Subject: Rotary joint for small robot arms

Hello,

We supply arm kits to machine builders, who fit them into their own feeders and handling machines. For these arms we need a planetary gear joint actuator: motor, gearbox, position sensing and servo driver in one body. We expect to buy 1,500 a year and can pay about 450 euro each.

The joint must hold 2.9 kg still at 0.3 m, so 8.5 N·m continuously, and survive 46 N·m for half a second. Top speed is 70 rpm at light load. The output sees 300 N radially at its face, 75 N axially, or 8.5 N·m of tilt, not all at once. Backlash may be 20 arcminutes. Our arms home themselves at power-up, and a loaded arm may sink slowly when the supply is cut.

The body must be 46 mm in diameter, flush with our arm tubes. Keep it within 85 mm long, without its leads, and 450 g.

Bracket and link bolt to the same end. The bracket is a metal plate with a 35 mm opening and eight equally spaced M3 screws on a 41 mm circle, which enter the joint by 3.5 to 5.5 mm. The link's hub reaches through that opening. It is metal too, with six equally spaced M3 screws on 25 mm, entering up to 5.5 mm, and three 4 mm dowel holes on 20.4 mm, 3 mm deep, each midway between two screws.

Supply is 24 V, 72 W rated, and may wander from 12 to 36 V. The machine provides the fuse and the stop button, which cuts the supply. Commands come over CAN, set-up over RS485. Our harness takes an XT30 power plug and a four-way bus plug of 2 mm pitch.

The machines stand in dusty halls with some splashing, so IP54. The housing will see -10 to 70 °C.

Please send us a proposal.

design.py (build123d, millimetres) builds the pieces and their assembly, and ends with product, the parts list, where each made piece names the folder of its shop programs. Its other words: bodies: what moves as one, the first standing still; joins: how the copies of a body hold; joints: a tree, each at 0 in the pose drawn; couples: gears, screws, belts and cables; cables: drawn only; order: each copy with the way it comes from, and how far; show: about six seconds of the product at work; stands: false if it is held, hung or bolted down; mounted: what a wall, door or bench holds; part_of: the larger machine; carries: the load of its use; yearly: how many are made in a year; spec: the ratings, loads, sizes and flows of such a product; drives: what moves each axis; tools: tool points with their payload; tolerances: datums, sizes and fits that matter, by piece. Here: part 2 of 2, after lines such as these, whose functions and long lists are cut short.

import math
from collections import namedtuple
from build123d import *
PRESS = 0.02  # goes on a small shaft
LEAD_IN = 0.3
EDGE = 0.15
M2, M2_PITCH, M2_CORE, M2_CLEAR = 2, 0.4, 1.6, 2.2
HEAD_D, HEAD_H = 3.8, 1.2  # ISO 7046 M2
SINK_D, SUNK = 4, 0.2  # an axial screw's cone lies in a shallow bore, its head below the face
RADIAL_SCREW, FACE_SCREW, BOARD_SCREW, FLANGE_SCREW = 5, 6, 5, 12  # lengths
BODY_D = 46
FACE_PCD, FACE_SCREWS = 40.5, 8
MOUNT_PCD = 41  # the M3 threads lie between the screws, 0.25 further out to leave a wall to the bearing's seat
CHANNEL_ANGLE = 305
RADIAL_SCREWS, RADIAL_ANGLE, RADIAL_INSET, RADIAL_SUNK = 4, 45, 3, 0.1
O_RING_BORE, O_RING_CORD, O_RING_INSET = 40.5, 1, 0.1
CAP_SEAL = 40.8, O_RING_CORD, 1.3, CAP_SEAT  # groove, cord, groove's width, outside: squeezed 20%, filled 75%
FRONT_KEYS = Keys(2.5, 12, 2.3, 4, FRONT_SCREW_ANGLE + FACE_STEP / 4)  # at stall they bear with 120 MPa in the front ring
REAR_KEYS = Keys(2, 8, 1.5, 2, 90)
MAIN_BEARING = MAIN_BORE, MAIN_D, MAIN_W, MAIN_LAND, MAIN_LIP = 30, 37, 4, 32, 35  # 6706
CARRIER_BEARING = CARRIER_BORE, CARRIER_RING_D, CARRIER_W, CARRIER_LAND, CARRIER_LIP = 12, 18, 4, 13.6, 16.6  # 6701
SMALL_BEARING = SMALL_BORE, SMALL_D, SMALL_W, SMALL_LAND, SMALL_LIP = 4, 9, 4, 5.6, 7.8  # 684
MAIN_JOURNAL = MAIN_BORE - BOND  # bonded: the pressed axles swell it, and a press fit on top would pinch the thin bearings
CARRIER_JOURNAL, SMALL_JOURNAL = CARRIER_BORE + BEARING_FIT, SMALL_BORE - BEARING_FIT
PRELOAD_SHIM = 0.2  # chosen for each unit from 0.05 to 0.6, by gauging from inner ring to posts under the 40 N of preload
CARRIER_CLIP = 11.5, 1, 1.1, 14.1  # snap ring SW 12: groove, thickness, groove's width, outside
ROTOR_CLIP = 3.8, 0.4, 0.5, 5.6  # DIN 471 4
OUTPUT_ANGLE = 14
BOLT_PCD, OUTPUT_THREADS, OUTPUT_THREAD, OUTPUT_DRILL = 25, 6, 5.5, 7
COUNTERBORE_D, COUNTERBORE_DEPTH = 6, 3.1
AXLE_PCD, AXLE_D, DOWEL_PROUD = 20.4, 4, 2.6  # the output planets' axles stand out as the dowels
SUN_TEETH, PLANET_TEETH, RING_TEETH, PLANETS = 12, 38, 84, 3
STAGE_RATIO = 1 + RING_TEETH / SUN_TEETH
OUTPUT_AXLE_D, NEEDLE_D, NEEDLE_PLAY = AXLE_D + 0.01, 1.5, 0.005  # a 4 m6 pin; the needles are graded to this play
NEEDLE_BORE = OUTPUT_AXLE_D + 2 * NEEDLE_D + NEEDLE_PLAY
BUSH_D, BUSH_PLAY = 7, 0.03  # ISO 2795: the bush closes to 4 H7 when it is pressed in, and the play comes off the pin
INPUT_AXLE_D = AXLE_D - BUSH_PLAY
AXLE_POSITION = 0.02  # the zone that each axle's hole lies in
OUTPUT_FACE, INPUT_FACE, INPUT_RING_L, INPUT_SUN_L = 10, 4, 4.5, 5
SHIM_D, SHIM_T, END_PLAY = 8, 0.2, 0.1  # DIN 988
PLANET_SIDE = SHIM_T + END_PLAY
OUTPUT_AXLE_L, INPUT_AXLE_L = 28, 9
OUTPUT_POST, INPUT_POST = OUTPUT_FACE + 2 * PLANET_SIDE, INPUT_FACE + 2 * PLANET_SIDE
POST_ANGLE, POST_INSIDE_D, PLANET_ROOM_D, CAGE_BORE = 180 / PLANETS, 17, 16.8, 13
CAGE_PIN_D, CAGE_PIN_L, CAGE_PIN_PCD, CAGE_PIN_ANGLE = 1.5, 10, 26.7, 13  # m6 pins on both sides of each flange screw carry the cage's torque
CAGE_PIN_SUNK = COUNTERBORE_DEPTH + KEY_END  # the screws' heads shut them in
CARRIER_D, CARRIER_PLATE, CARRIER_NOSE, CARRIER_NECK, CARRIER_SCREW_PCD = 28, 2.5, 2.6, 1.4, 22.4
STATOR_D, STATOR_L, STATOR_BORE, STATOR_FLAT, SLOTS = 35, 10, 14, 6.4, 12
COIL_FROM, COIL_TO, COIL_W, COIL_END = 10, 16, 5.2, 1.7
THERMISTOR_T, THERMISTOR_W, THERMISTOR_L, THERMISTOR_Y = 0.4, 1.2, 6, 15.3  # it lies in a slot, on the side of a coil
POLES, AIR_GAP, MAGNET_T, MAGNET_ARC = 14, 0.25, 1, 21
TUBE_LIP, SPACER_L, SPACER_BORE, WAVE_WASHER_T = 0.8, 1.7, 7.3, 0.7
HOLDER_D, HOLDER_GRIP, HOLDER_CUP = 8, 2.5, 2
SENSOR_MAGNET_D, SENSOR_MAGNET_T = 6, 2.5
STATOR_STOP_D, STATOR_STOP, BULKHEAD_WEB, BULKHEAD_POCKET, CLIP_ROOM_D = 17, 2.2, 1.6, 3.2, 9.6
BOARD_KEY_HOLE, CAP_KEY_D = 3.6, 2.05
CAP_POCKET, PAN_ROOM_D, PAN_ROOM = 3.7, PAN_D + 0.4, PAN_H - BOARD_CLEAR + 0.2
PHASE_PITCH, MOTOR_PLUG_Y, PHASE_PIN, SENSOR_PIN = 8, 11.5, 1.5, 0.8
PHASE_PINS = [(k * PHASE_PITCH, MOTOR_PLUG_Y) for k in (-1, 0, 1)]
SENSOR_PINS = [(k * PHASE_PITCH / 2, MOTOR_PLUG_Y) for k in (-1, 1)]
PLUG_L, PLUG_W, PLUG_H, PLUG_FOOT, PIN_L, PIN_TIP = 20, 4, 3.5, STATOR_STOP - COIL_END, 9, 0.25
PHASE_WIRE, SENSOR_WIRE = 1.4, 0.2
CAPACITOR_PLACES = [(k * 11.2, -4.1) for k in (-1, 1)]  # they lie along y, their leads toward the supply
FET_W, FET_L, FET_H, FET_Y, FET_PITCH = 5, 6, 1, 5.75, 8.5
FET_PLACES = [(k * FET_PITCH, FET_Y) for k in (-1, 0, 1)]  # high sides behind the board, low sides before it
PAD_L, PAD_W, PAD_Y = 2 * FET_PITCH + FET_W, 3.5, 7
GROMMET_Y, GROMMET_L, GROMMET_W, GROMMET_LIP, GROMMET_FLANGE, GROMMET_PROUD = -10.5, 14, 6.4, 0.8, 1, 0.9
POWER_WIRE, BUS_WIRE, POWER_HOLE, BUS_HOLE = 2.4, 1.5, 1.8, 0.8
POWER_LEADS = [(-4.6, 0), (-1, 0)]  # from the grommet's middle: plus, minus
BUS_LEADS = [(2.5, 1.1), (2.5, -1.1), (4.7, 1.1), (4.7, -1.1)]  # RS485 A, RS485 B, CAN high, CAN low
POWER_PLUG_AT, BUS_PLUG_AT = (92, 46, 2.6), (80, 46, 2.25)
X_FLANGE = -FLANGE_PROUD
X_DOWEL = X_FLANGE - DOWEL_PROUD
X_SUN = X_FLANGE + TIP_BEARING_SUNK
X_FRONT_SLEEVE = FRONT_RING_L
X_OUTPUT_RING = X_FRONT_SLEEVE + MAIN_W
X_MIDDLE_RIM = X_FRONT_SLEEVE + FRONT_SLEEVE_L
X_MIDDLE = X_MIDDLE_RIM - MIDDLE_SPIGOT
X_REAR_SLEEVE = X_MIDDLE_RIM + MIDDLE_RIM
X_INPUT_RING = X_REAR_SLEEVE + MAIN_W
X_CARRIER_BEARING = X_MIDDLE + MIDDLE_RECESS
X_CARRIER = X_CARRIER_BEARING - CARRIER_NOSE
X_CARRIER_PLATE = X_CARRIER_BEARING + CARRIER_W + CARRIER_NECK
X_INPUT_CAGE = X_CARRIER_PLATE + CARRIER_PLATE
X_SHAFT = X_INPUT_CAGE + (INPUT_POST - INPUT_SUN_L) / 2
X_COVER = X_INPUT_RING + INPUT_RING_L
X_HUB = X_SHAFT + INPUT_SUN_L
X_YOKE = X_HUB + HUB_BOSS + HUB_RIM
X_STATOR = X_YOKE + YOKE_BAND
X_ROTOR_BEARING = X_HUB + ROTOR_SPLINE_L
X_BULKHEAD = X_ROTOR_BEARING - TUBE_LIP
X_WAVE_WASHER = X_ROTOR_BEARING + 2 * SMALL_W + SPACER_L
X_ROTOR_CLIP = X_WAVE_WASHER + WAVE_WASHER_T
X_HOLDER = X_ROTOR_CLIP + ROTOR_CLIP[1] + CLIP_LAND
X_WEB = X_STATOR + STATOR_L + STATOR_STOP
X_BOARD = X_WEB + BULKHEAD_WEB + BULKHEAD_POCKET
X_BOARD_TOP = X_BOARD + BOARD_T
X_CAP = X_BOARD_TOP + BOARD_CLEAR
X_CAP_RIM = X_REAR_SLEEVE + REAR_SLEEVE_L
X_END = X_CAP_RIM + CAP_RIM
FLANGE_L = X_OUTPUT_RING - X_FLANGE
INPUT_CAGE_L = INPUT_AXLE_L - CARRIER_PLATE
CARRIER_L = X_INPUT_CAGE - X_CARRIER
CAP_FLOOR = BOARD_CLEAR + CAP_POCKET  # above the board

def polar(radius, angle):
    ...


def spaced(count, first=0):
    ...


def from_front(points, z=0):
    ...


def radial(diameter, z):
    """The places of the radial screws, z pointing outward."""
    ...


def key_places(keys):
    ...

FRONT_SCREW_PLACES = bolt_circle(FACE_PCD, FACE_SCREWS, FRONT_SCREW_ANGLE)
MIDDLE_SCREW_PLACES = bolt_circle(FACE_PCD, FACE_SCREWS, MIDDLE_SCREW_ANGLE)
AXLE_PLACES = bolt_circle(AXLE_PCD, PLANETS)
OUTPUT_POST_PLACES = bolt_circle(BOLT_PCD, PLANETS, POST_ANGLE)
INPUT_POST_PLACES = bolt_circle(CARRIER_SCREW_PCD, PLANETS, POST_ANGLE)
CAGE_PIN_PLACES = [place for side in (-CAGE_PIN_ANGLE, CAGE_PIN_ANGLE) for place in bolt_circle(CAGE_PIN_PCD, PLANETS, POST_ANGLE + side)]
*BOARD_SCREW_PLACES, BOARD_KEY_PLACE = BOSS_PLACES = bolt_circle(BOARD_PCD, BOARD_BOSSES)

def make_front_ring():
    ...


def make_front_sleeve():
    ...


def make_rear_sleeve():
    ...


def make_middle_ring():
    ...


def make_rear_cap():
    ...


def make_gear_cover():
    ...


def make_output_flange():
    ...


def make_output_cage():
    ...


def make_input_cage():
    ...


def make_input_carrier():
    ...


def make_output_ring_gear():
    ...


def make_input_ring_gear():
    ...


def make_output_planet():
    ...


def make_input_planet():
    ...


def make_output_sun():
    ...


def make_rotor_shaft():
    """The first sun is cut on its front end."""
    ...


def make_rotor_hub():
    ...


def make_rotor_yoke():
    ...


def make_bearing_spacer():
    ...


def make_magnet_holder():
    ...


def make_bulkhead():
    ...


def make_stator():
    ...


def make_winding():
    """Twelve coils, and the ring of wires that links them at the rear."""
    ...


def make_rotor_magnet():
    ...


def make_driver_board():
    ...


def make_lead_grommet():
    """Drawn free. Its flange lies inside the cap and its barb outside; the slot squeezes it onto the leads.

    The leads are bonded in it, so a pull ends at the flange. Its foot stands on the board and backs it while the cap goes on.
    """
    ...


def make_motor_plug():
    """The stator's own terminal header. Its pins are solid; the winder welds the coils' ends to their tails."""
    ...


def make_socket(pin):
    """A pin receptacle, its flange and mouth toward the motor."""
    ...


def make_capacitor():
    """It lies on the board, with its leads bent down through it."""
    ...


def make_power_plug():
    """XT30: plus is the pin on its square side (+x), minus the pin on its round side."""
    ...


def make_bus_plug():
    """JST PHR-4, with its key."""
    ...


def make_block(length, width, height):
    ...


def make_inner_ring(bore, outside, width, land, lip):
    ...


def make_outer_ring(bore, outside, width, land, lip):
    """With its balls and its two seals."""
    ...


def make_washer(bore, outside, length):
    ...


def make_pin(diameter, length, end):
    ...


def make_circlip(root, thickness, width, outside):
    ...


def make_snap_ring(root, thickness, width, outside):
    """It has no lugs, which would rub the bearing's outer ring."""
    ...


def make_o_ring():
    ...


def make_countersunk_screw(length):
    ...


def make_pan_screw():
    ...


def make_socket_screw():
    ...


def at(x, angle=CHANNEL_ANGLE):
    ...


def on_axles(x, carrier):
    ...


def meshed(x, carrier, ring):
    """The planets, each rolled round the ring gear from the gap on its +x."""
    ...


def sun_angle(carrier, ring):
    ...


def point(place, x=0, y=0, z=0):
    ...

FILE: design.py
OUTPUT_RING_ANGLE, INPUT_RING_ANGLE = CHANNEL_ANGLE + FRONT_KEYS.angle, CHANNEL_ANGLE + REAR_KEYS.angle
CARRIER_ANGLE = sun_angle(OUTPUT_ANGLE, OUTPUT_RING_ANGLE)
ROTOR_ANGLE = sun_angle(CARRIER_ANGLE, INPUT_RING_ANGLE)
X_THERMISTOR_END = X_STATOR + STATOR_L
THERMISTOR_X = (COIL_W + THERMISTOR_T) / 2

if __name__ == "__main__":
    radial_screw, face_screw = map(make_countersunk_screw, (RADIAL_SCREW, FACE_SCREW))
    flange_screw, board_screw = make_socket_screw(), make_pan_screw()
    torque_pin, key_pin = make_pin(FRONT_KEYS.d, FRONT_KEYS.length, LEAD_IN), make_pin(REAR_KEYS.d, REAR_KEYS.length, 0.2)
    output_axle, input_axle = make_pin(OUTPUT_AXLE_D, OUTPUT_AXLE_L, 0.4), make_pin(INPUT_AXLE_D, INPUT_AXLE_L, LEAD_IN)
    cage_pin = make_pin(CAGE_PIN_D, CAGE_PIN_L, 0.2)
    output_planet, input_planet = make_output_planet(), make_input_planet()
    needle_cage = make_washer(NEEDLE_BORE - 2 * NEEDLE_D, NEEDLE_BORE, OUTPUT_FACE)
    bush, shim = make_washer(AXLE_D, BUSH_D + PRESS, INPUT_FACE), make_washer(AXLE_D + 0.1, SHIM_D, SHIM_T)
    main_inner, main_outer = make_inner_ring(*MAIN_BEARING), make_outer_ring(*MAIN_BEARING)
    small_inner, small_outer = make_inner_ring(*SMALL_BEARING), make_outer_ring(*SMALL_BEARING)
    main_places = [at(X_FRONT_SLEEVE), at(X_OUTPUT_RING + OUTPUT_POST)]
    rotor_places = [at(X_ROTOR_BEARING), at(X_WAVE_WASHER - SMALL_W)]
    magnet, mosfet, capacitor = make_rotor_magnet(), make_block(FET_W, FET_L, FET_H), make_capacitor()
    motor_socket, sensor_socket = make_socket(PHASE_PIN), make_socket(SENSOR_PIN)
    assembly = Compound(children=[
        at(0) * make_front_ring(),  # Front ring-1
        at(X_FRONT_SLEEVE) * make_front_sleeve(),  # Front sleeve-1
        at(X_MIDDLE) * make_middle_ring(),  # Middle ring-1
        at(X_REAR_SLEEVE) * make_rear_sleeve(),  # Rear sleeve-1
        at(X_CAP) * make_rear_cap(),  # Rear cap-1
        at(X_CAP_RIM - O_RING_INSET - CAP_SEAL[2] / 2) * make_o_ring(),  # Cap O-ring-1
        at(X_COVER) * make_gear_cover(),  # Gear cover-1
        *[at(SUNK) * p * face_screw for p in from_front(FRONT_SCREW_PLACES)],  # Face screw
        *[at(x - RADIAL_INSET) * p * radial_screw for x in (X_MIDDLE_RIM, X_CAP_RIM) for p in radial(BODY_D - 2 * RADIAL_SUNK, 0)],  # Radial screw
        *[at(X_MIDDLE_RIM + SUNK) * p * face_screw for p in from_front(MIDDLE_SCREW_PLACES)],  # Middle screw
        *[at(X_BOARD_TOP) * Pos(p) * board_screw for p in BOARD_SCREW_PLACES],  # Board screw
        *[at(X_FRONT_SLEEVE - FRONT_KEYS.proud) * Pos(p) * torque_pin for p in key_places(FRONT_KEYS)],  # Torque pin
        *[at(X_REAR_SLEEVE - REAR_KEYS.proud) * Pos(p) * key_pin for p in key_places(REAR_KEYS)],  # Key pin
        at(X_BOARD - BOARD_KEY_HOLE) * Pos(BOARD_KEY_PLACE) * key_pin,  # Key pin-3
        at(X_FLANGE, OUTPUT_ANGLE) * make_output_flange(),  # Output flange-1
        at(X_OUTPUT_RING, OUTPUT_ANGLE) * make_output_cage(),  # Output cage-1
        *[at(X_FLANGE + COUNTERBORE_DEPTH, OUTPUT_ANGLE) * p * flange_screw for p in from_front(OUTPUT_POST_PLACES)],  # Flange screw
        *[at(X_FLANGE + CAGE_PIN_SUNK, OUTPUT_ANGLE) * Pos(p) * cage_pin for p in CAGE_PIN_PLACES],  # Cage pin
        *[p * output_axle for p in on_axles(X_DOWEL, OUTPUT_ANGLE)],  # Output axle
        *[p * output_planet for p in meshed(X_OUTPUT_RING + PLANET_SIDE, OUTPUT_ANGLE, OUTPUT_RING_ANGLE)],  # Output planet
        *[p * needle_cage for p in on_axles(X_OUTPUT_RING + PLANET_SIDE, OUTPUT_ANGLE)],  # Needle cage
        *[p * shim for x in (0, OUTPUT_POST - SHIM_T) for p in on_axles(X_OUTPUT_RING + x, OUTPUT_ANGLE)],  # Thrust washer
        at(X_OUTPUT_RING, OUTPUT_RING_ANGLE) * make_output_ring_gear(),  # Output ring gear-1
        *[p * main_inner for p in main_places],  # Output bearing inner
        *[p * main_outer for p in main_places],  # Output bearing outer
        at(X_FRONT_SLEEVE - PRELOAD_SHIM) * make_washer(MAIN_BORE + 0.1, MAIN_LAND, PRELOAD_SHIM),  # Preload shim-1
        at(X_SUN) * small_inner,  # Tip bearing inner-1
        at(X_SUN) * small_outer,  # Tip bearing outer-1
        *[p * small_inner for p in rotor_places],  # Rotor bearing inner
        *[p * small_outer for p in rotor_places],  # Rotor bearing outer
        at(X_SUN, CARRIER_ANGLE) * make_output_sun(),  # Output sun-1
        at(X_CARRIER, CARRIER_ANGLE) * make_input_carrier(),  # Input carrier-1
        at(X_INPUT_CAGE, CARRIER_ANGLE) * make_input_cage(),  # Input cage-1
        *[at(X_CARRIER_PLATE + SUNK, CARRIER_ANGLE) * p * face_screw for p in from_front(INPUT_POST_PLACES)],  # Carrier screw
        *[p * input_axle for p in on_axles(X_CARRIER_PLATE, CARRIER_ANGLE)],  # Input axle
        *[p * input_planet for p in meshed(X_INPUT_CAGE + PLANET_SIDE, CARRIER_ANGLE, INPUT_RING_ANGLE)],  # Input planet
        *[p * bush for p in on_axles(X_INPUT_CAGE + PLANET_SIDE, CARRIER_ANGLE)],  # Planet bush
        *[p * shim for x in (0, INPUT_POST - SHIM_T) for p in on_axles(X_INPUT_CAGE + x, CARRIER_ANGLE)],  # Thrust washer
        at(X_INPUT_RING, INPUT_RING_ANGLE) * make_input_ring_gear(),  # Input ring gear-1
        at(X_CARRIER_BEARING) * make_inner_ring(*CARRIER_BEARING),  # Carrier bearing inner-1
        at(X_CARRIER_BEARING) * make_outer_ring(*CARRIER_BEARING),  # Carrier bearing outer-1
        at(X_CARRIER_BEARING - CARRIER_CLIP[1]) * make_snap_ring(*CARRIER_CLIP),  # Carrier circlip-1
        at(X_SHAFT, ROTOR_ANGLE) * make_rotor_shaft(),  # Rotor shaft-1
        at(X_HUB, ROTOR_ANGLE) * make_rotor_hub(),  # Rotor hub-1
        at(X_YOKE, ROTOR_ANGLE) * make_rotor_yoke(),  # Rotor yoke-1
        *[at(X_STATOR, angle) * magnet for angle in spaced(POLES, ROTOR_ANGLE)],  # Rotor magnet
        at(X_ROTOR_BEARING + SMALL_W) * make_bearing_spacer(),  # Bearing spacer-1
        at(X_WAVE_WASHER) * make_washer(SMALL_BORE + 0.1, SMALL_LAND, WAVE_WASHER_T),  # Wave washer-1
        at(X_ROTOR_CLIP) * make_circlip(*ROTOR_CLIP),  # Rotor circlip-1
        at(X_HOLDER) * make_magnet_holder(),  # Magnet holder-1
        at(X_HOLDER + HOLDER_GRIP) * make_pin(SENSOR_MAGNET_D, SENSOR_MAGNET_T, EDGE),  # Encoder magnet-1
        at(X_BULKHEAD) * make_bulkhead(),  # Bulkhead-1
        at(X_STATOR) * make_stator(),  # Stator-1
        at(X_STATOR) * make_winding(),  # Winding-1
        at(X_THERMISTOR_END - THERMISTOR_L) * Pos(THERMISTOR_X, THERMISTOR_Y) * make_block(THERMISTOR_T, THERMISTOR_W, THERMISTOR_L),  # Thermistor-1
        at(X_WEB) * make_motor_plug(),  # Motor plug-1
        at(X_BOARD) * make_driver_board(),  # Driver board-1
        *[at(X_BOARD) * Pos(p) * motor_socket for p in PHASE_PINS],  # Motor socket
        *[at(X_BOARD) * Pos(p) * sensor_socket for p in SENSOR_PINS],  # Sensor socket
        *[at(x) * Pos(p) * mosfet for x in (X_BOARD_TOP, X_BOARD - FET_H) for p in FET_PLACES],  # MOSFET
        *[at(X_BOARD_TOP) * Pos(p) * capacitor for p in CAPACITOR_PLACES],  # Link capacitor
        at(X_BOARD_TOP + FET_H) * Pos(0, PAD_Y) * make_block(PAD_L, PAD_W, CAP_FLOOR - FET_H),  # Rear thermal pad-1
        at(X_BOARD - BULKHEAD_POCKET) * Pos(0, PAD_Y) * make_block(PAD_L, PAD_W, BULKHEAD_POCKET - FET_H),  # Front thermal pad-1
        at(X_CAP + CAP_POCKET) * Pos(0, GROMMET_Y) * make_lead_grommet(),  # Lead grommet-1
        Location(POWER_PLUG_AT, (-90, 0, 0)) * make_power_plug(),  # Power plug-1
        Location(BUS_PLUG_AT, (-90, 0, 0)) * make_bus_plug(),  # Bus plug-1
    ])


# ---- The product
FRONT, REAR, AWAY = [-1, 0, 0], [1, 0, 0], [0, 1, 0]
AL6061, AL7075, GEAR_STEEL, ALLOY_STEEL = "aluminium 6061-T6", "aluminium 7075-T6", "case-hardening steel 16MnCr5", "alloy steel 42CrMo4"
BLACK = "black anodised"
# The rated torque holds for a joint that is bolted to a metal link. Stall is an overload for winding and output sun alike:
# the driver allows it for half a second, by its sum of current squared and time.
RATED_TORQUE, STALL_TORQUE, TOP_RPM = 8.5, 46, 70


def copies(name, last, first=1):
    return [f"{name}-{k}" for k in range(first, last + 1)]


def rings(name, k=1):
    return [f"{name} bearing inner-{k}", f"{name} bearing outer-{k}"]


def made(material, finish, *names):
    return {name: {"folder": name.lower().replace(" ", "_"), "material": material, "finish": finish} for name in names}


def bought(name, material, finish, grams, **more):
    return {"bought": name, "material": material, "finish": finish, "grams": grams, **more}


def countersunk(length):
    thread = {"male": True, "d": M2, "pitch": M2_PITCH, "from": [0, 0, -HEAD_H], "to": [0, 0, -length]}
    return {"bought": f"ISO 7046 M2x{length} countersunk screw, cross recess", "material": "steel", "finish": "nickel", "threads": [thread]}


def bearing(name, sold_as, inner_grams, outer_grams):
    return {f"{name} bearing inner": bought(sold_as, "bearing steel", "steel", inner_grams),
            f"{name} bearing outer": bought(sold_as, "bearing steel", "steel", outer_grams)}


def joined(names, to, how):
    return [[name, to, how] for name in names]


def hinge(name, on, place):
    return {"name": name, "type": "hinge", "on": on, "moves": name, "at": point(place), "axis": REAR}


def put(names, way=None, travel=30):
    step = {"put": [names] if isinstance(names, str) else names}
    return {**step, "from": way, "travel": travel} if way else step


def axle_pattern(seat, z, journal=None):
    """Three axle holes at a height z, placed from the face where plate and posts meet, and from the journal that the piece runs on."""
    datums = [[*polar(POST_INSIDE_D / 2 + 1, POST_ANGLE), seat]] + ([[journal[0] / 2, 0, journal[1]]] if journal else [])
    return {"datums": datums, "features": [{"at": [x, y, z], "size": "H7", "position": AXLE_POSITION} for x, y in AXLE_PLACES]}


def outward(angle):
    up, toward_viewer = polar(1, CHANNEL_ANGLE + angle)
    return [0, -toward_viewer, up]


def radial_screws(first):
    return [put(f"Radial screw-{first + k}", outward(angle), 10) for k, angle in enumerate(spaced(RADIAL_SCREWS, RADIAL_ANGLE))]


def phase_lead(pin):
    """A phase's sleeved end stands up from the winding, beside the tail of its pin."""
    x, y = pin[0], pin[1] + PHASE_WIRE / 2
    return {"d": PHASE_WIRE, "finish": "copper", "through": [["housing", point(at(level), x, y), REAR] for level in (X_WEB - PLUG_FOOT, X_WEB)]}


def thermistor_lead(pin, offset):
    """Out of the slot and under the header, to the tail of its pin. It is soldered while the stator is loose."""
    x, y, level = THERMISTOR_X, THERMISTOR_Y + offset, X_WEB - PLUG_FOOT / 2
    return {"d": SENSOR_WIRE, "finish": "copper", "through": [
        ["housing", point(at(X_THERMISTOR_END), x, y), REAR],
        ["housing", point(at(level), x + math.copysign(1, pin[0]), y), outward(90 - math.copysign(90, pin[0]))],
        ["housing", point(at(level), pin[0], pin[1] + SENSOR_PIN / 2), outward(270)]]}


def outer_lead(place, wire, colour, plug, pin):
    """From its hole in the board, straight through the grommet, and round to its plug."""
    x, y = place
    return {"d": wire, "finish": f"{colour} plastic", "through": [
        ["housing", point(at(X_BOARD_TOP), x, GROMMET_Y + y), REAR],
        ["housing", point(at(X_END + 1), x, GROMMET_Y + y), REAR],
        ["housing", [plug[0] + pin, *plug[1:]], AWAY]]}


STATOR_UNIT = "frameless brushless motor 3510, wound stator with terminal pins, 12 slots, 24 V 72 W"
STAGES = ("Output", "output", "Needle cage", X_OUTPUT_RING + OUTPUT_POST / 2, OUTPUT_ANGLE), \
         ("Input", "carrier", "Planet bush", X_INPUT_CAGE + INPUT_POST / 2, CARRIER_ANGLE)
PLANET_RATIO = -RING_TEETH / PLANET_TEETH
SOCKETS = copies("Motor socket", len(PHASE_PINS)) + copies("Sensor socket", len(SENSOR_PINS))

product = {
    "name": "Planetary joint actuator, 46 mm, 64:1",
    "yearly": 1500,
    "pieces": {
        **made(AL7075, BLACK, "Front ring"),  # for its short mounting threads
        **made(AL6061, BLACK, "Front sleeve", "Rear sleeve"),
        **made(AL6061, "aluminium", "Middle ring", "Rear cap", "Bulkhead", "Gear cover"),
        **made(AL7075, "aluminium", "Output flange", "Output cage", "Input cage", "Rotor hub"),
        **made(GEAR_STEEL, "steel", "Output planet", "Input planet", "Output sun", "Rotor shaft"),
        **made(ALLOY_STEEL, "blackened steel", "Output ring gear", "Input ring gear"),  # tempered to 32 HRC but not nitrided
        **made(ALLOY_STEEL, "steel", "Input carrier"),
        **made("mild steel S235", "zinc steel", "Rotor yoke"),
        **made("brass C360", "brass", "Bearing spacer", "Magnet holder"),
        **made("rubber NBR", "black rubber", "Lead grommet"),  # NBR bears the gears' grease
        **made("FR4", "green plastic", "Driver board"),
        "Face screw": countersunk(FACE_SCREW),
        "Carrier screw": countersunk(FACE_SCREW),
        "Radial screw": countersunk(RADIAL_SCREW),
        "Middle screw": countersunk(FACE_SCREW),
        "Board screw": {"bought": f"ISO7045 M2x{BOARD_SCREW}", "finish": "nickel"},
        "Flange screw": {"bought": f"ISO4762 M3x{FLANGE_SCREW}", "finish": "nickel"},
        "Key pin": {"bought": f"ISO2338 {REAR_KEYS.d}x{REAR_KEYS.length}"},
        "Torque pin": bought(f"ISO 8734 hardened dowel pin {FRONT_KEYS.d}x{FRONT_KEYS.length}", "bearing steel", "steel", 0.45),
        "Cage pin": bought(f"ISO 8734 hardened dowel pin {CAGE_PIN_D}x{CAGE_PIN_L}", "bearing steel", "steel", 0.14),
        "Cap O-ring": {"bought": f"ORING {O_RING_BORE}x{O_RING_CORD}", "material": "rubber NBR"},
        "Output axle": bought("ISO 8734 hardened dowel pin 4x28", "bearing steel", "steel", 2.7),
        "Input axle": bought("hardened and ground dowel pin 4 e7 x 9", "bearing steel", "steel", 0.9),
        "Needle cage": bought("needle roller bearing cage K4x7x10", "bearing steel", "steel", 0.7),
        "Planet bush": bought("ISO 2795 sintered bronze bush 4x7x4", "sintered bronze", "bronze", 0.7),
        "Thrust washer": bought("DIN 988 shim washer 4x8x0.2", "spring steel", "steel", 0.06),
        "Preload shim": bought("precision shim ring 30x32x0.2, graded in steps of 0.01", "spring steel", "steel", 0.15),
        **bearing("Output", "ball bearing 6706-2RS C3 30x37x4", 3, 4.5),  # C3: warm aluminium swells the inner ring
        **bearing("Carrier", "ball bearing 6701-2RS C3 12x18x4", 1, 2),  # C3: the sun's spline swells the journal
        **bearing("Tip", "ball bearing 684-2RS 4x9x4", 0.3, 0.7),
        **bearing("Rotor", "ball bearing 684-ZZ 4x9x4", 0.3, 0.7),
        "Carrier circlip": bought("SW 12 snap ring, a circlip without lugs", "spring steel", "blackened steel", 0.4, flexible=True),
        "Rotor circlip": bought("DIN 471 circlip 4x0.4", "spring steel", "blackened steel", 0.04, flexible=True),
        "Wave washer": bought("crest-to-crest wave washer for a 4 shaft, three turns of 0.13 strip, free height 1.5, 5 N at 0.7",
                              "spring steel", "steel", 0.03, flexible=True),
        "Stator": bought(STATOR_UNIT, "electrical steel", "steel", 38),
        "Winding": bought(STATOR_UNIT, "copper", "copper", 18),
        "Rotor magnet": bought("NdFeB N42SH arc magnet 6.7x10x1", "NdFeB", "nickel", 0.5),
        "Encoder magnet": bought("NdFeB N35SH disc magnet 6x2.5, magnetised across its diameter, 150 C", "NdFeB", "nickel", 0.5),
        "Thermistor": bought("thin-film NTC thermistor 10k", "polyimide", "orange plastic", 0.02),
        "Motor plug": bought(STATOR_UNIT, "PBT-GF30", "white plastic", 0.9),
        "Motor socket": bought("pin receptacle for a 1.5 mm pin, 20 A steady, 30 A peak", "brass", "gold", 0.07),
        "Sensor socket": bought("pin receptacle for a 0.8 mm pin", "brass", "gold", 0.04),
        "Link capacitor": bought("polymer capacitor 47 uF 63 V 125 C, radial 6.3x11", "aluminium", "aluminium", 0.5),
        "MOSFET": bought("BSC028N06LS3 MOSFET 60 V 100 A", "epoxy", "black plastic", 0.1),
        "Rear thermal pad": bought("self-adhesive thermal gap pad, 4 thick when free", "silicone", "blue rubber", 0.6),
        "Front thermal pad": bought("self-adhesive thermal gap pad, 2.5 thick when free", "silicone", "blue rubber", 0.5),
        "Power plug": bought("XT30U-M power plug, 30 A peak", "PA6", "yellow plastic", 1),
        "Bus plug": bought("JST PHR-4 plug", "PA6", "white plastic", 0.3),
    },
    "bodies": {
        "housing": ["Front ring-1"],
        "output": ["Output flange-1", "Output cage-1", "Tip bearing outer-1", "Preload shim-1", *copies("Flange screw", PLANETS),
                   *copies("Cage pin", 2 * PLANETS),
                   *copies("Output axle", PLANETS), *copies("Thrust washer", 6), *copies("Output bearing inner", 2)],
        "carrier": ["Input carrier-1", "Input cage-1", "Output sun-1", "Tip bearing inner-1", "Carrier bearing inner-1", "Carrier circlip-1",
                    *copies("Carrier screw", PLANETS), *copies("Input axle", PLANETS), *copies("Thrust washer", 12, 7)],
        "rotor": ["Rotor shaft-1", "Rotor hub-1", "Rotor yoke-1", "Wave washer-1", "Rotor circlip-1", "Magnet holder-1", "Encoder magnet-1",
                  *copies("Rotor magnet", POLES), *copies("Rotor bearing inner", 2)],
        **{f"{stage.lower()} planet {k}": [f"{stage} planet-{k}", f"{runs_on}-{k}"] for stage, _, runs_on, _, _ in STAGES for k in range(1, PLANETS + 1)},
    },
    "joins": [
        # The key pins are a light drive fit (H7/m6) and shut in by the ring before them
        *joined(copies("Torque pin", FRONT_KEYS.count), "Front sleeve-1", "press"),
        *joined(copies("Key pin", REAR_KEYS.count), "Rear sleeve-1", "press"),
        ["Key pin-3", "Bulkhead-1", "press"],
        # Retaining compound takes up the play of these seats, and leads the stator's heat into the sleeve
        *joined(["Output ring gear-1", "Output bearing outer-1"], "Front sleeve-1", "glue"),
        *joined(["Input ring gear-1", "Gear cover-1", "Bulkhead-1"], "Rear sleeve-1", "glue"),
        ["Output bearing inner-1", "Output flange-1", "glue"],
        ["Output bearing inner-2", "Output cage-1", "glue"],
        *joined(copies("Output axle", PLANETS), "Output flange-1", "press"),
        *joined(copies("Output axle", PLANETS), "Output cage-1", "press"),
        # The cage pins go in with retaining compound, which also seals their holes
        *joined(copies("Cage pin", 2 * PLANETS), "Output flange-1", "press"),
        *joined(copies("Cage pin", 2 * PLANETS), "Output cage-1", "press"),
        *joined(["Output sun-1", "Carrier bearing inner-1", *copies("Input axle", PLANETS)], "Input carrier-1", "press"),
        *joined(copies("Rotor bearing outer", 2), "Bulkhead-1", "glue"),
        *joined(copies("Rotor magnet", POLES), "Rotor yoke-1", "glue"),
        *joined([*SOCKETS, *copies("MOSFET", 6), *copies("Link capacitor", 2)], "Driver board-1", "solder"),
        *[[f"Planet bush-{k}", f"Input planet-{k}", "press"] for k in range(1, PLANETS + 1)],
        ["Rotor shaft-1", "Rotor hub-1", "press"],
        ["Rotor yoke-1", "Rotor hub-1", "glue"],
        ["Carrier bearing outer-1", "Middle ring-1", "glue"],
        ["Tip bearing outer-1", "Output flange-1", "glue"],
        ["Rear thermal pad-1", "Rear cap-1", "glue"],
        ["Front thermal pad-1", "Bulkhead-1", "glue"],
        ["Carrier circlip-1", "Input carrier-1", "snap"],
        ["Rotor circlip-1", "Rotor shaft-1", "snap"],
        ["Magnet holder-1", "Rotor shaft-1", "press"],
        ["Encoder magnet-1", "Magnet holder-1", "glue"],
        ["Stator-1", "Bulkhead-1", "glue"],
        ["Thermistor-1", "Winding-1", "glue"],
        ["Lead grommet-1", "Rear cap-1", "snap"],
        # Flange sealant, which only seals the gearbox and parts once the screws are out
        *joined(["Front ring-1", "Middle ring-1"], "Front sleeve-1", "glue"),
        ["Middle ring-1", "Rear sleeve-1", "glue"],
        # Every screw has removable threadlocker, which also seals under the heads of these outer ones
        *joined(copies("Face screw", FACE_SCREWS), "Front ring-1", "glue"),
        *joined(copies("Flange screw", PLANETS), "Output flange-1", "glue"),
        *joined(copies("Radial screw", RADIAL_SCREWS), "Front sleeve-1", "glue"),
        *joined(copies("Radial screw", 2 * RADIAL_SCREWS, 1 + RADIAL_SCREWS), "Rear sleeve-1", "glue"),
    ],
    "joints": [
        hinge("output", "housing", at(X_OUTPUT_RING)),
        hinge("carrier", "housing", at(X_CARRIER_BEARING + CARRIER_W / 2)),
        hinge("rotor", "housing", at(X_ROTOR_BEARING + SMALL_W)),
        *[hinge(f"{stage.lower()} planet {k}", on, place) for stage, on, _, x, angle in STAGES for k, place in enumerate(on_axles(x, angle), 1)],
    ],
    "couples": [
        *[{"follows": f"output planet {k}", "drive": "output", "ratio": PLANET_RATIO, "between": [f"Output planet-{k}", "Output ring gear-1"]}
          for k in range(1, PLANETS + 1)],
        {"follows": "carrier", "drive": "output planet 1", "ratio": STAGE_RATIO / PLANET_RATIO, "between": ["Output sun-1", "Output planet-1"]},
        *[{"follows": f"input planet {k}", "drive": "carrier", "ratio": PLANET_RATIO, "between": [f"Input planet-{k}", "Input ring gear-1"]}
          for k in range(1, PLANETS + 1)],
        {"follows": "rotor", "drive": "input planet 1", "ratio": STAGE_RATIO / PLANET_RATIO, "between": ["Rotor shaft-1", "Input planet-1"]},
    ],
    "drives": [{"joint": "output", "by": ["Stator-1", "Rotor magnet-1"], "rated": RATED_TORQUE, "peak": STALL_TORQUE, "speed": TOP_RPM * 6, "brake": False}],
    # The rated torque holds this payload still at 0.3 m. The same moment is the most that may tilt the flange. No link is drawn
    "tools": [{"on": "Output flange-1", "at": point(at(X_FLANGE)), "payload_kg": 2.9}],

    # Rails:  +24V (12 to 36 V), 3 A rated, 24 A at stall, from the machine through the XT30 plug and two AWG 16 leads to J1.
    #         The machine fuses it (20 A) and clamps what steady braking returns. Link: 94 uF polymer (63 V), 39 uF ceramic (100 V).
    #         +3V3, 0.6 A, from step-down converter U6: controller U1, encoder U3, transceivers U4 and U5, thermistor.
    # Motor:  bridge Q1 to Q6 (60 V, 100 A) under gate driver U2, which trips at 31 to 46 A; the stator's three pins stand in sockets J2.
    # Sensors: encoder U3 (14 bits) faces the shaft's magnet; the thermistor's two leads go by the stator's header to sockets J4;
    #         phase currents by shunts R1 to R3, each with its own pair of sense tracks, 40 mV/A.
    # Bus:    CAN and RS485, four AWG 26 leads from J3 to the bus plug.
    # Stop:   the machine's stop button cuts +24V. On that, on a bus timeout and over 39 V, U1 shorts the phases through Q4 to Q6:
    #         the braking energy goes into the winding, and a load sinks slowly until the link runs down. There is no holding brake and no fan.
    "cables": [
        *map(phase_lead, PHASE_PINS),
        *[thermistor_lead(pin, offset) for pin, offset in zip(SENSOR_PINS, (0.3, -0.3))],
        *[outer_lead(place, POWER_WIRE, colour, POWER_PLUG_AT, pin) for place, colour, pin in zip(POWER_LEADS, ("red", "light grey"), (2.5, -2.5))],
        *[outer_lead(place, BUS_WIRE, colour, BUS_PLUG_AT, pin) for place, colour, pin in zip(BUS_LEADS, ("white", "black", "red", "white"), (3, -1, 1, -3))],
    ],
    "order": [
        {"group": "rotor", "steps": [
            put("Rotor hub-1"), put("Rotor shaft-1", FRONT), put("Rotor yoke-1", REAR), put(copies("Rotor magnet", POLES), REAR)]},
        # The leads come threaded through their grommet and with their plugs, and are soldered to the loose board
        {"group": "driver", "steps": [
            put("Driver board-1"), put(copies("MOSFET", 3), REAR), put(copies("MOSFET", 6, 4), FRONT), put(SOCKETS, FRONT),
            put(copies("Link capacitor", 2), REAR), put("Lead grommet-1", REAR)]},
        {"group": "cap", "steps": [put("Rear cap-1"), put("Cap O-ring-1", FRONT), put("Rear thermal pad-1", FRONT)]},
        {"group": "motor cartridge", "steps": [
            put("Bulkhead-1"), put("Key pin-3", REAR), put(rings("Rotor"), REAR), put("Bearing spacer-1", REAR), put(rings("Rotor", 2), REAR),
            {"group": "stator", "steps": [put(["Stator-1", "Winding-1", "Motor plug-1"]), put("Thermistor-1", FRONT)]},
            put("@stator", FRONT), put("@rotor", FRONT),
            put("Wave washer-1", REAR), put("Rotor circlip-1", REAR), put("Magnet holder-1", REAR), put("Encoder magnet-1", REAR),
            put("Front thermal pad-1", REAR), put("@driver", REAR), put(copies("Board screw", len(BOARD_SCREW_PLACES)), REAR)]},
        {"group": "input stage", "steps": [
            put("Input carrier-1"), put(copies("Input axle", PLANETS), REAR), put(copies("Thrust washer", 9, 7), REAR),
            *[step for k in range(1, PLANETS + 1) for step in (
                {"group": f"bushed planet {k}", "steps": [put(f"Input planet-{k}"), put(f"Planet bush-{k}", REAR)]}, put(f"@bushed planet {k}", REAR))],
            put(copies("Thrust washer", 12, 10), REAR), put("Input cage-1", REAR), put(copies("Carrier screw", PLANETS), FRONT), put("Output sun-1", FRONT)]},
        {"group": "middle unit", "steps": [
            put("Middle ring-1"), put(rings("Carrier"), FRONT), put("@input stage", REAR, 40), put("Carrier circlip-1", FRONT)]},
        {"group": "output stage", "steps": [
            put("Output cage-1"), put(copies("Output axle", PLANETS), FRONT), put(rings("Output", 2), FRONT), put(copies("Thrust washer", 6, 4), FRONT),
            put(copies("Needle cage", PLANETS), FRONT), put(copies("Output planet", PLANETS), FRONT), put(copies("Thrust washer", 3), FRONT)]},
        # The shim is gauged with the front bearing laid dry in the sleeve. That bearing then slides onto the loose flange, with retaining compound
        {"group": "flange", "steps": [put("Output flange-1"), put("Preload shim-1", REAR), put(rings("Output"), REAR)]},
        # Before the compound sets, the flange goes onto the axles with an anvil behind the cage, while its bearing slides into the sleeve
        {"group": "front unit", "steps": [
            put("Front sleeve-1"), put(copies("Torque pin", FRONT_KEYS.count), FRONT), put("Output ring gear-1", REAR),
            put("@output stage", REAR, 40), put("@flange", FRONT), put(copies("Cage pin", 2 * PLANETS), FRONT),
            put(copies("Flange screw", PLANETS), FRONT),
            put(rings("Tip"), FRONT), put("Front ring-1", FRONT), put(copies("Face screw", FACE_SCREWS), FRONT)]},
        put("Rear sleeve-1"), put(copies("Key pin", REAR_KEYS.count), FRONT), put("Input ring gear-1", REAR, 45), put("Gear cover-1", REAR, 45),
        put("@middle unit", FRONT), put(copies("Middle screw", FACE_SCREWS), FRONT, 40),
        put("@front unit", FRONT, 40), *radial_screws(1),
        put("@motor cartridge", REAR, 45), put(["Power plug-1", "Bus plug-1"], AWAY),
        # Both plugs pass through the cap's slot. By the key pin, the cap turns the cartridge into place before its compound sets
        put("@cap", REAR), *radial_screws(1 + RADIAL_SCREWS),
    ],
    "show": [{"move": {"output": 90}, "seconds": 1.2}, {"move": {"output": -90}, "seconds": 1.8},
             {"move": {"output": 270}, "seconds": 1.8, "steady": True}, {"move": {"output": 0}, "seconds": 1.6}],
    "tolerances": {
        "Output flange": axle_pattern(FLANGE_L, FLANGE_L / 2, (MAIN_JOURNAL, FLANGE_L - MAIN_W / 2)),
        "Output cage": axle_pattern(0, OUTPUT_POST + MAIN_W / 2, (MAIN_JOURNAL, OUTPUT_POST + MAIN_W / 2)),
        "Input carrier": axle_pattern(CARRIER_L, CARRIER_L - CARRIER_PLATE / 2, (CARRIER_JOURNAL, CARRIER_NOSE + CARRIER_W / 2)),
        "Input cage": axle_pattern(0, (INPUT_POST + INPUT_CAGE_L) / 2),
    },
    "stands": False,
    "mounted": ["Front ring-1"],
    "part_of": "robot arm",
    "carries": [{"on": ["Output flange-1"], "newtons": 300}, {"on": ["Output flange-1"], "newtons": 75, "way": FRONT}],
    "spec": {
        "grams": 400,
        "volts": 24, "watts": 72, "ip": 54,  # at the output by the bearings' own seals and their greased seats
        "loads": [{"joint": "output", "newton_metres": RATED_TORQUE}],
        "mates": [["Output flange-1", f"PCD {BOLT_PCD}"], ["Front ring-1", f"PCD {MOUNT_PCD}"]],
    },
}
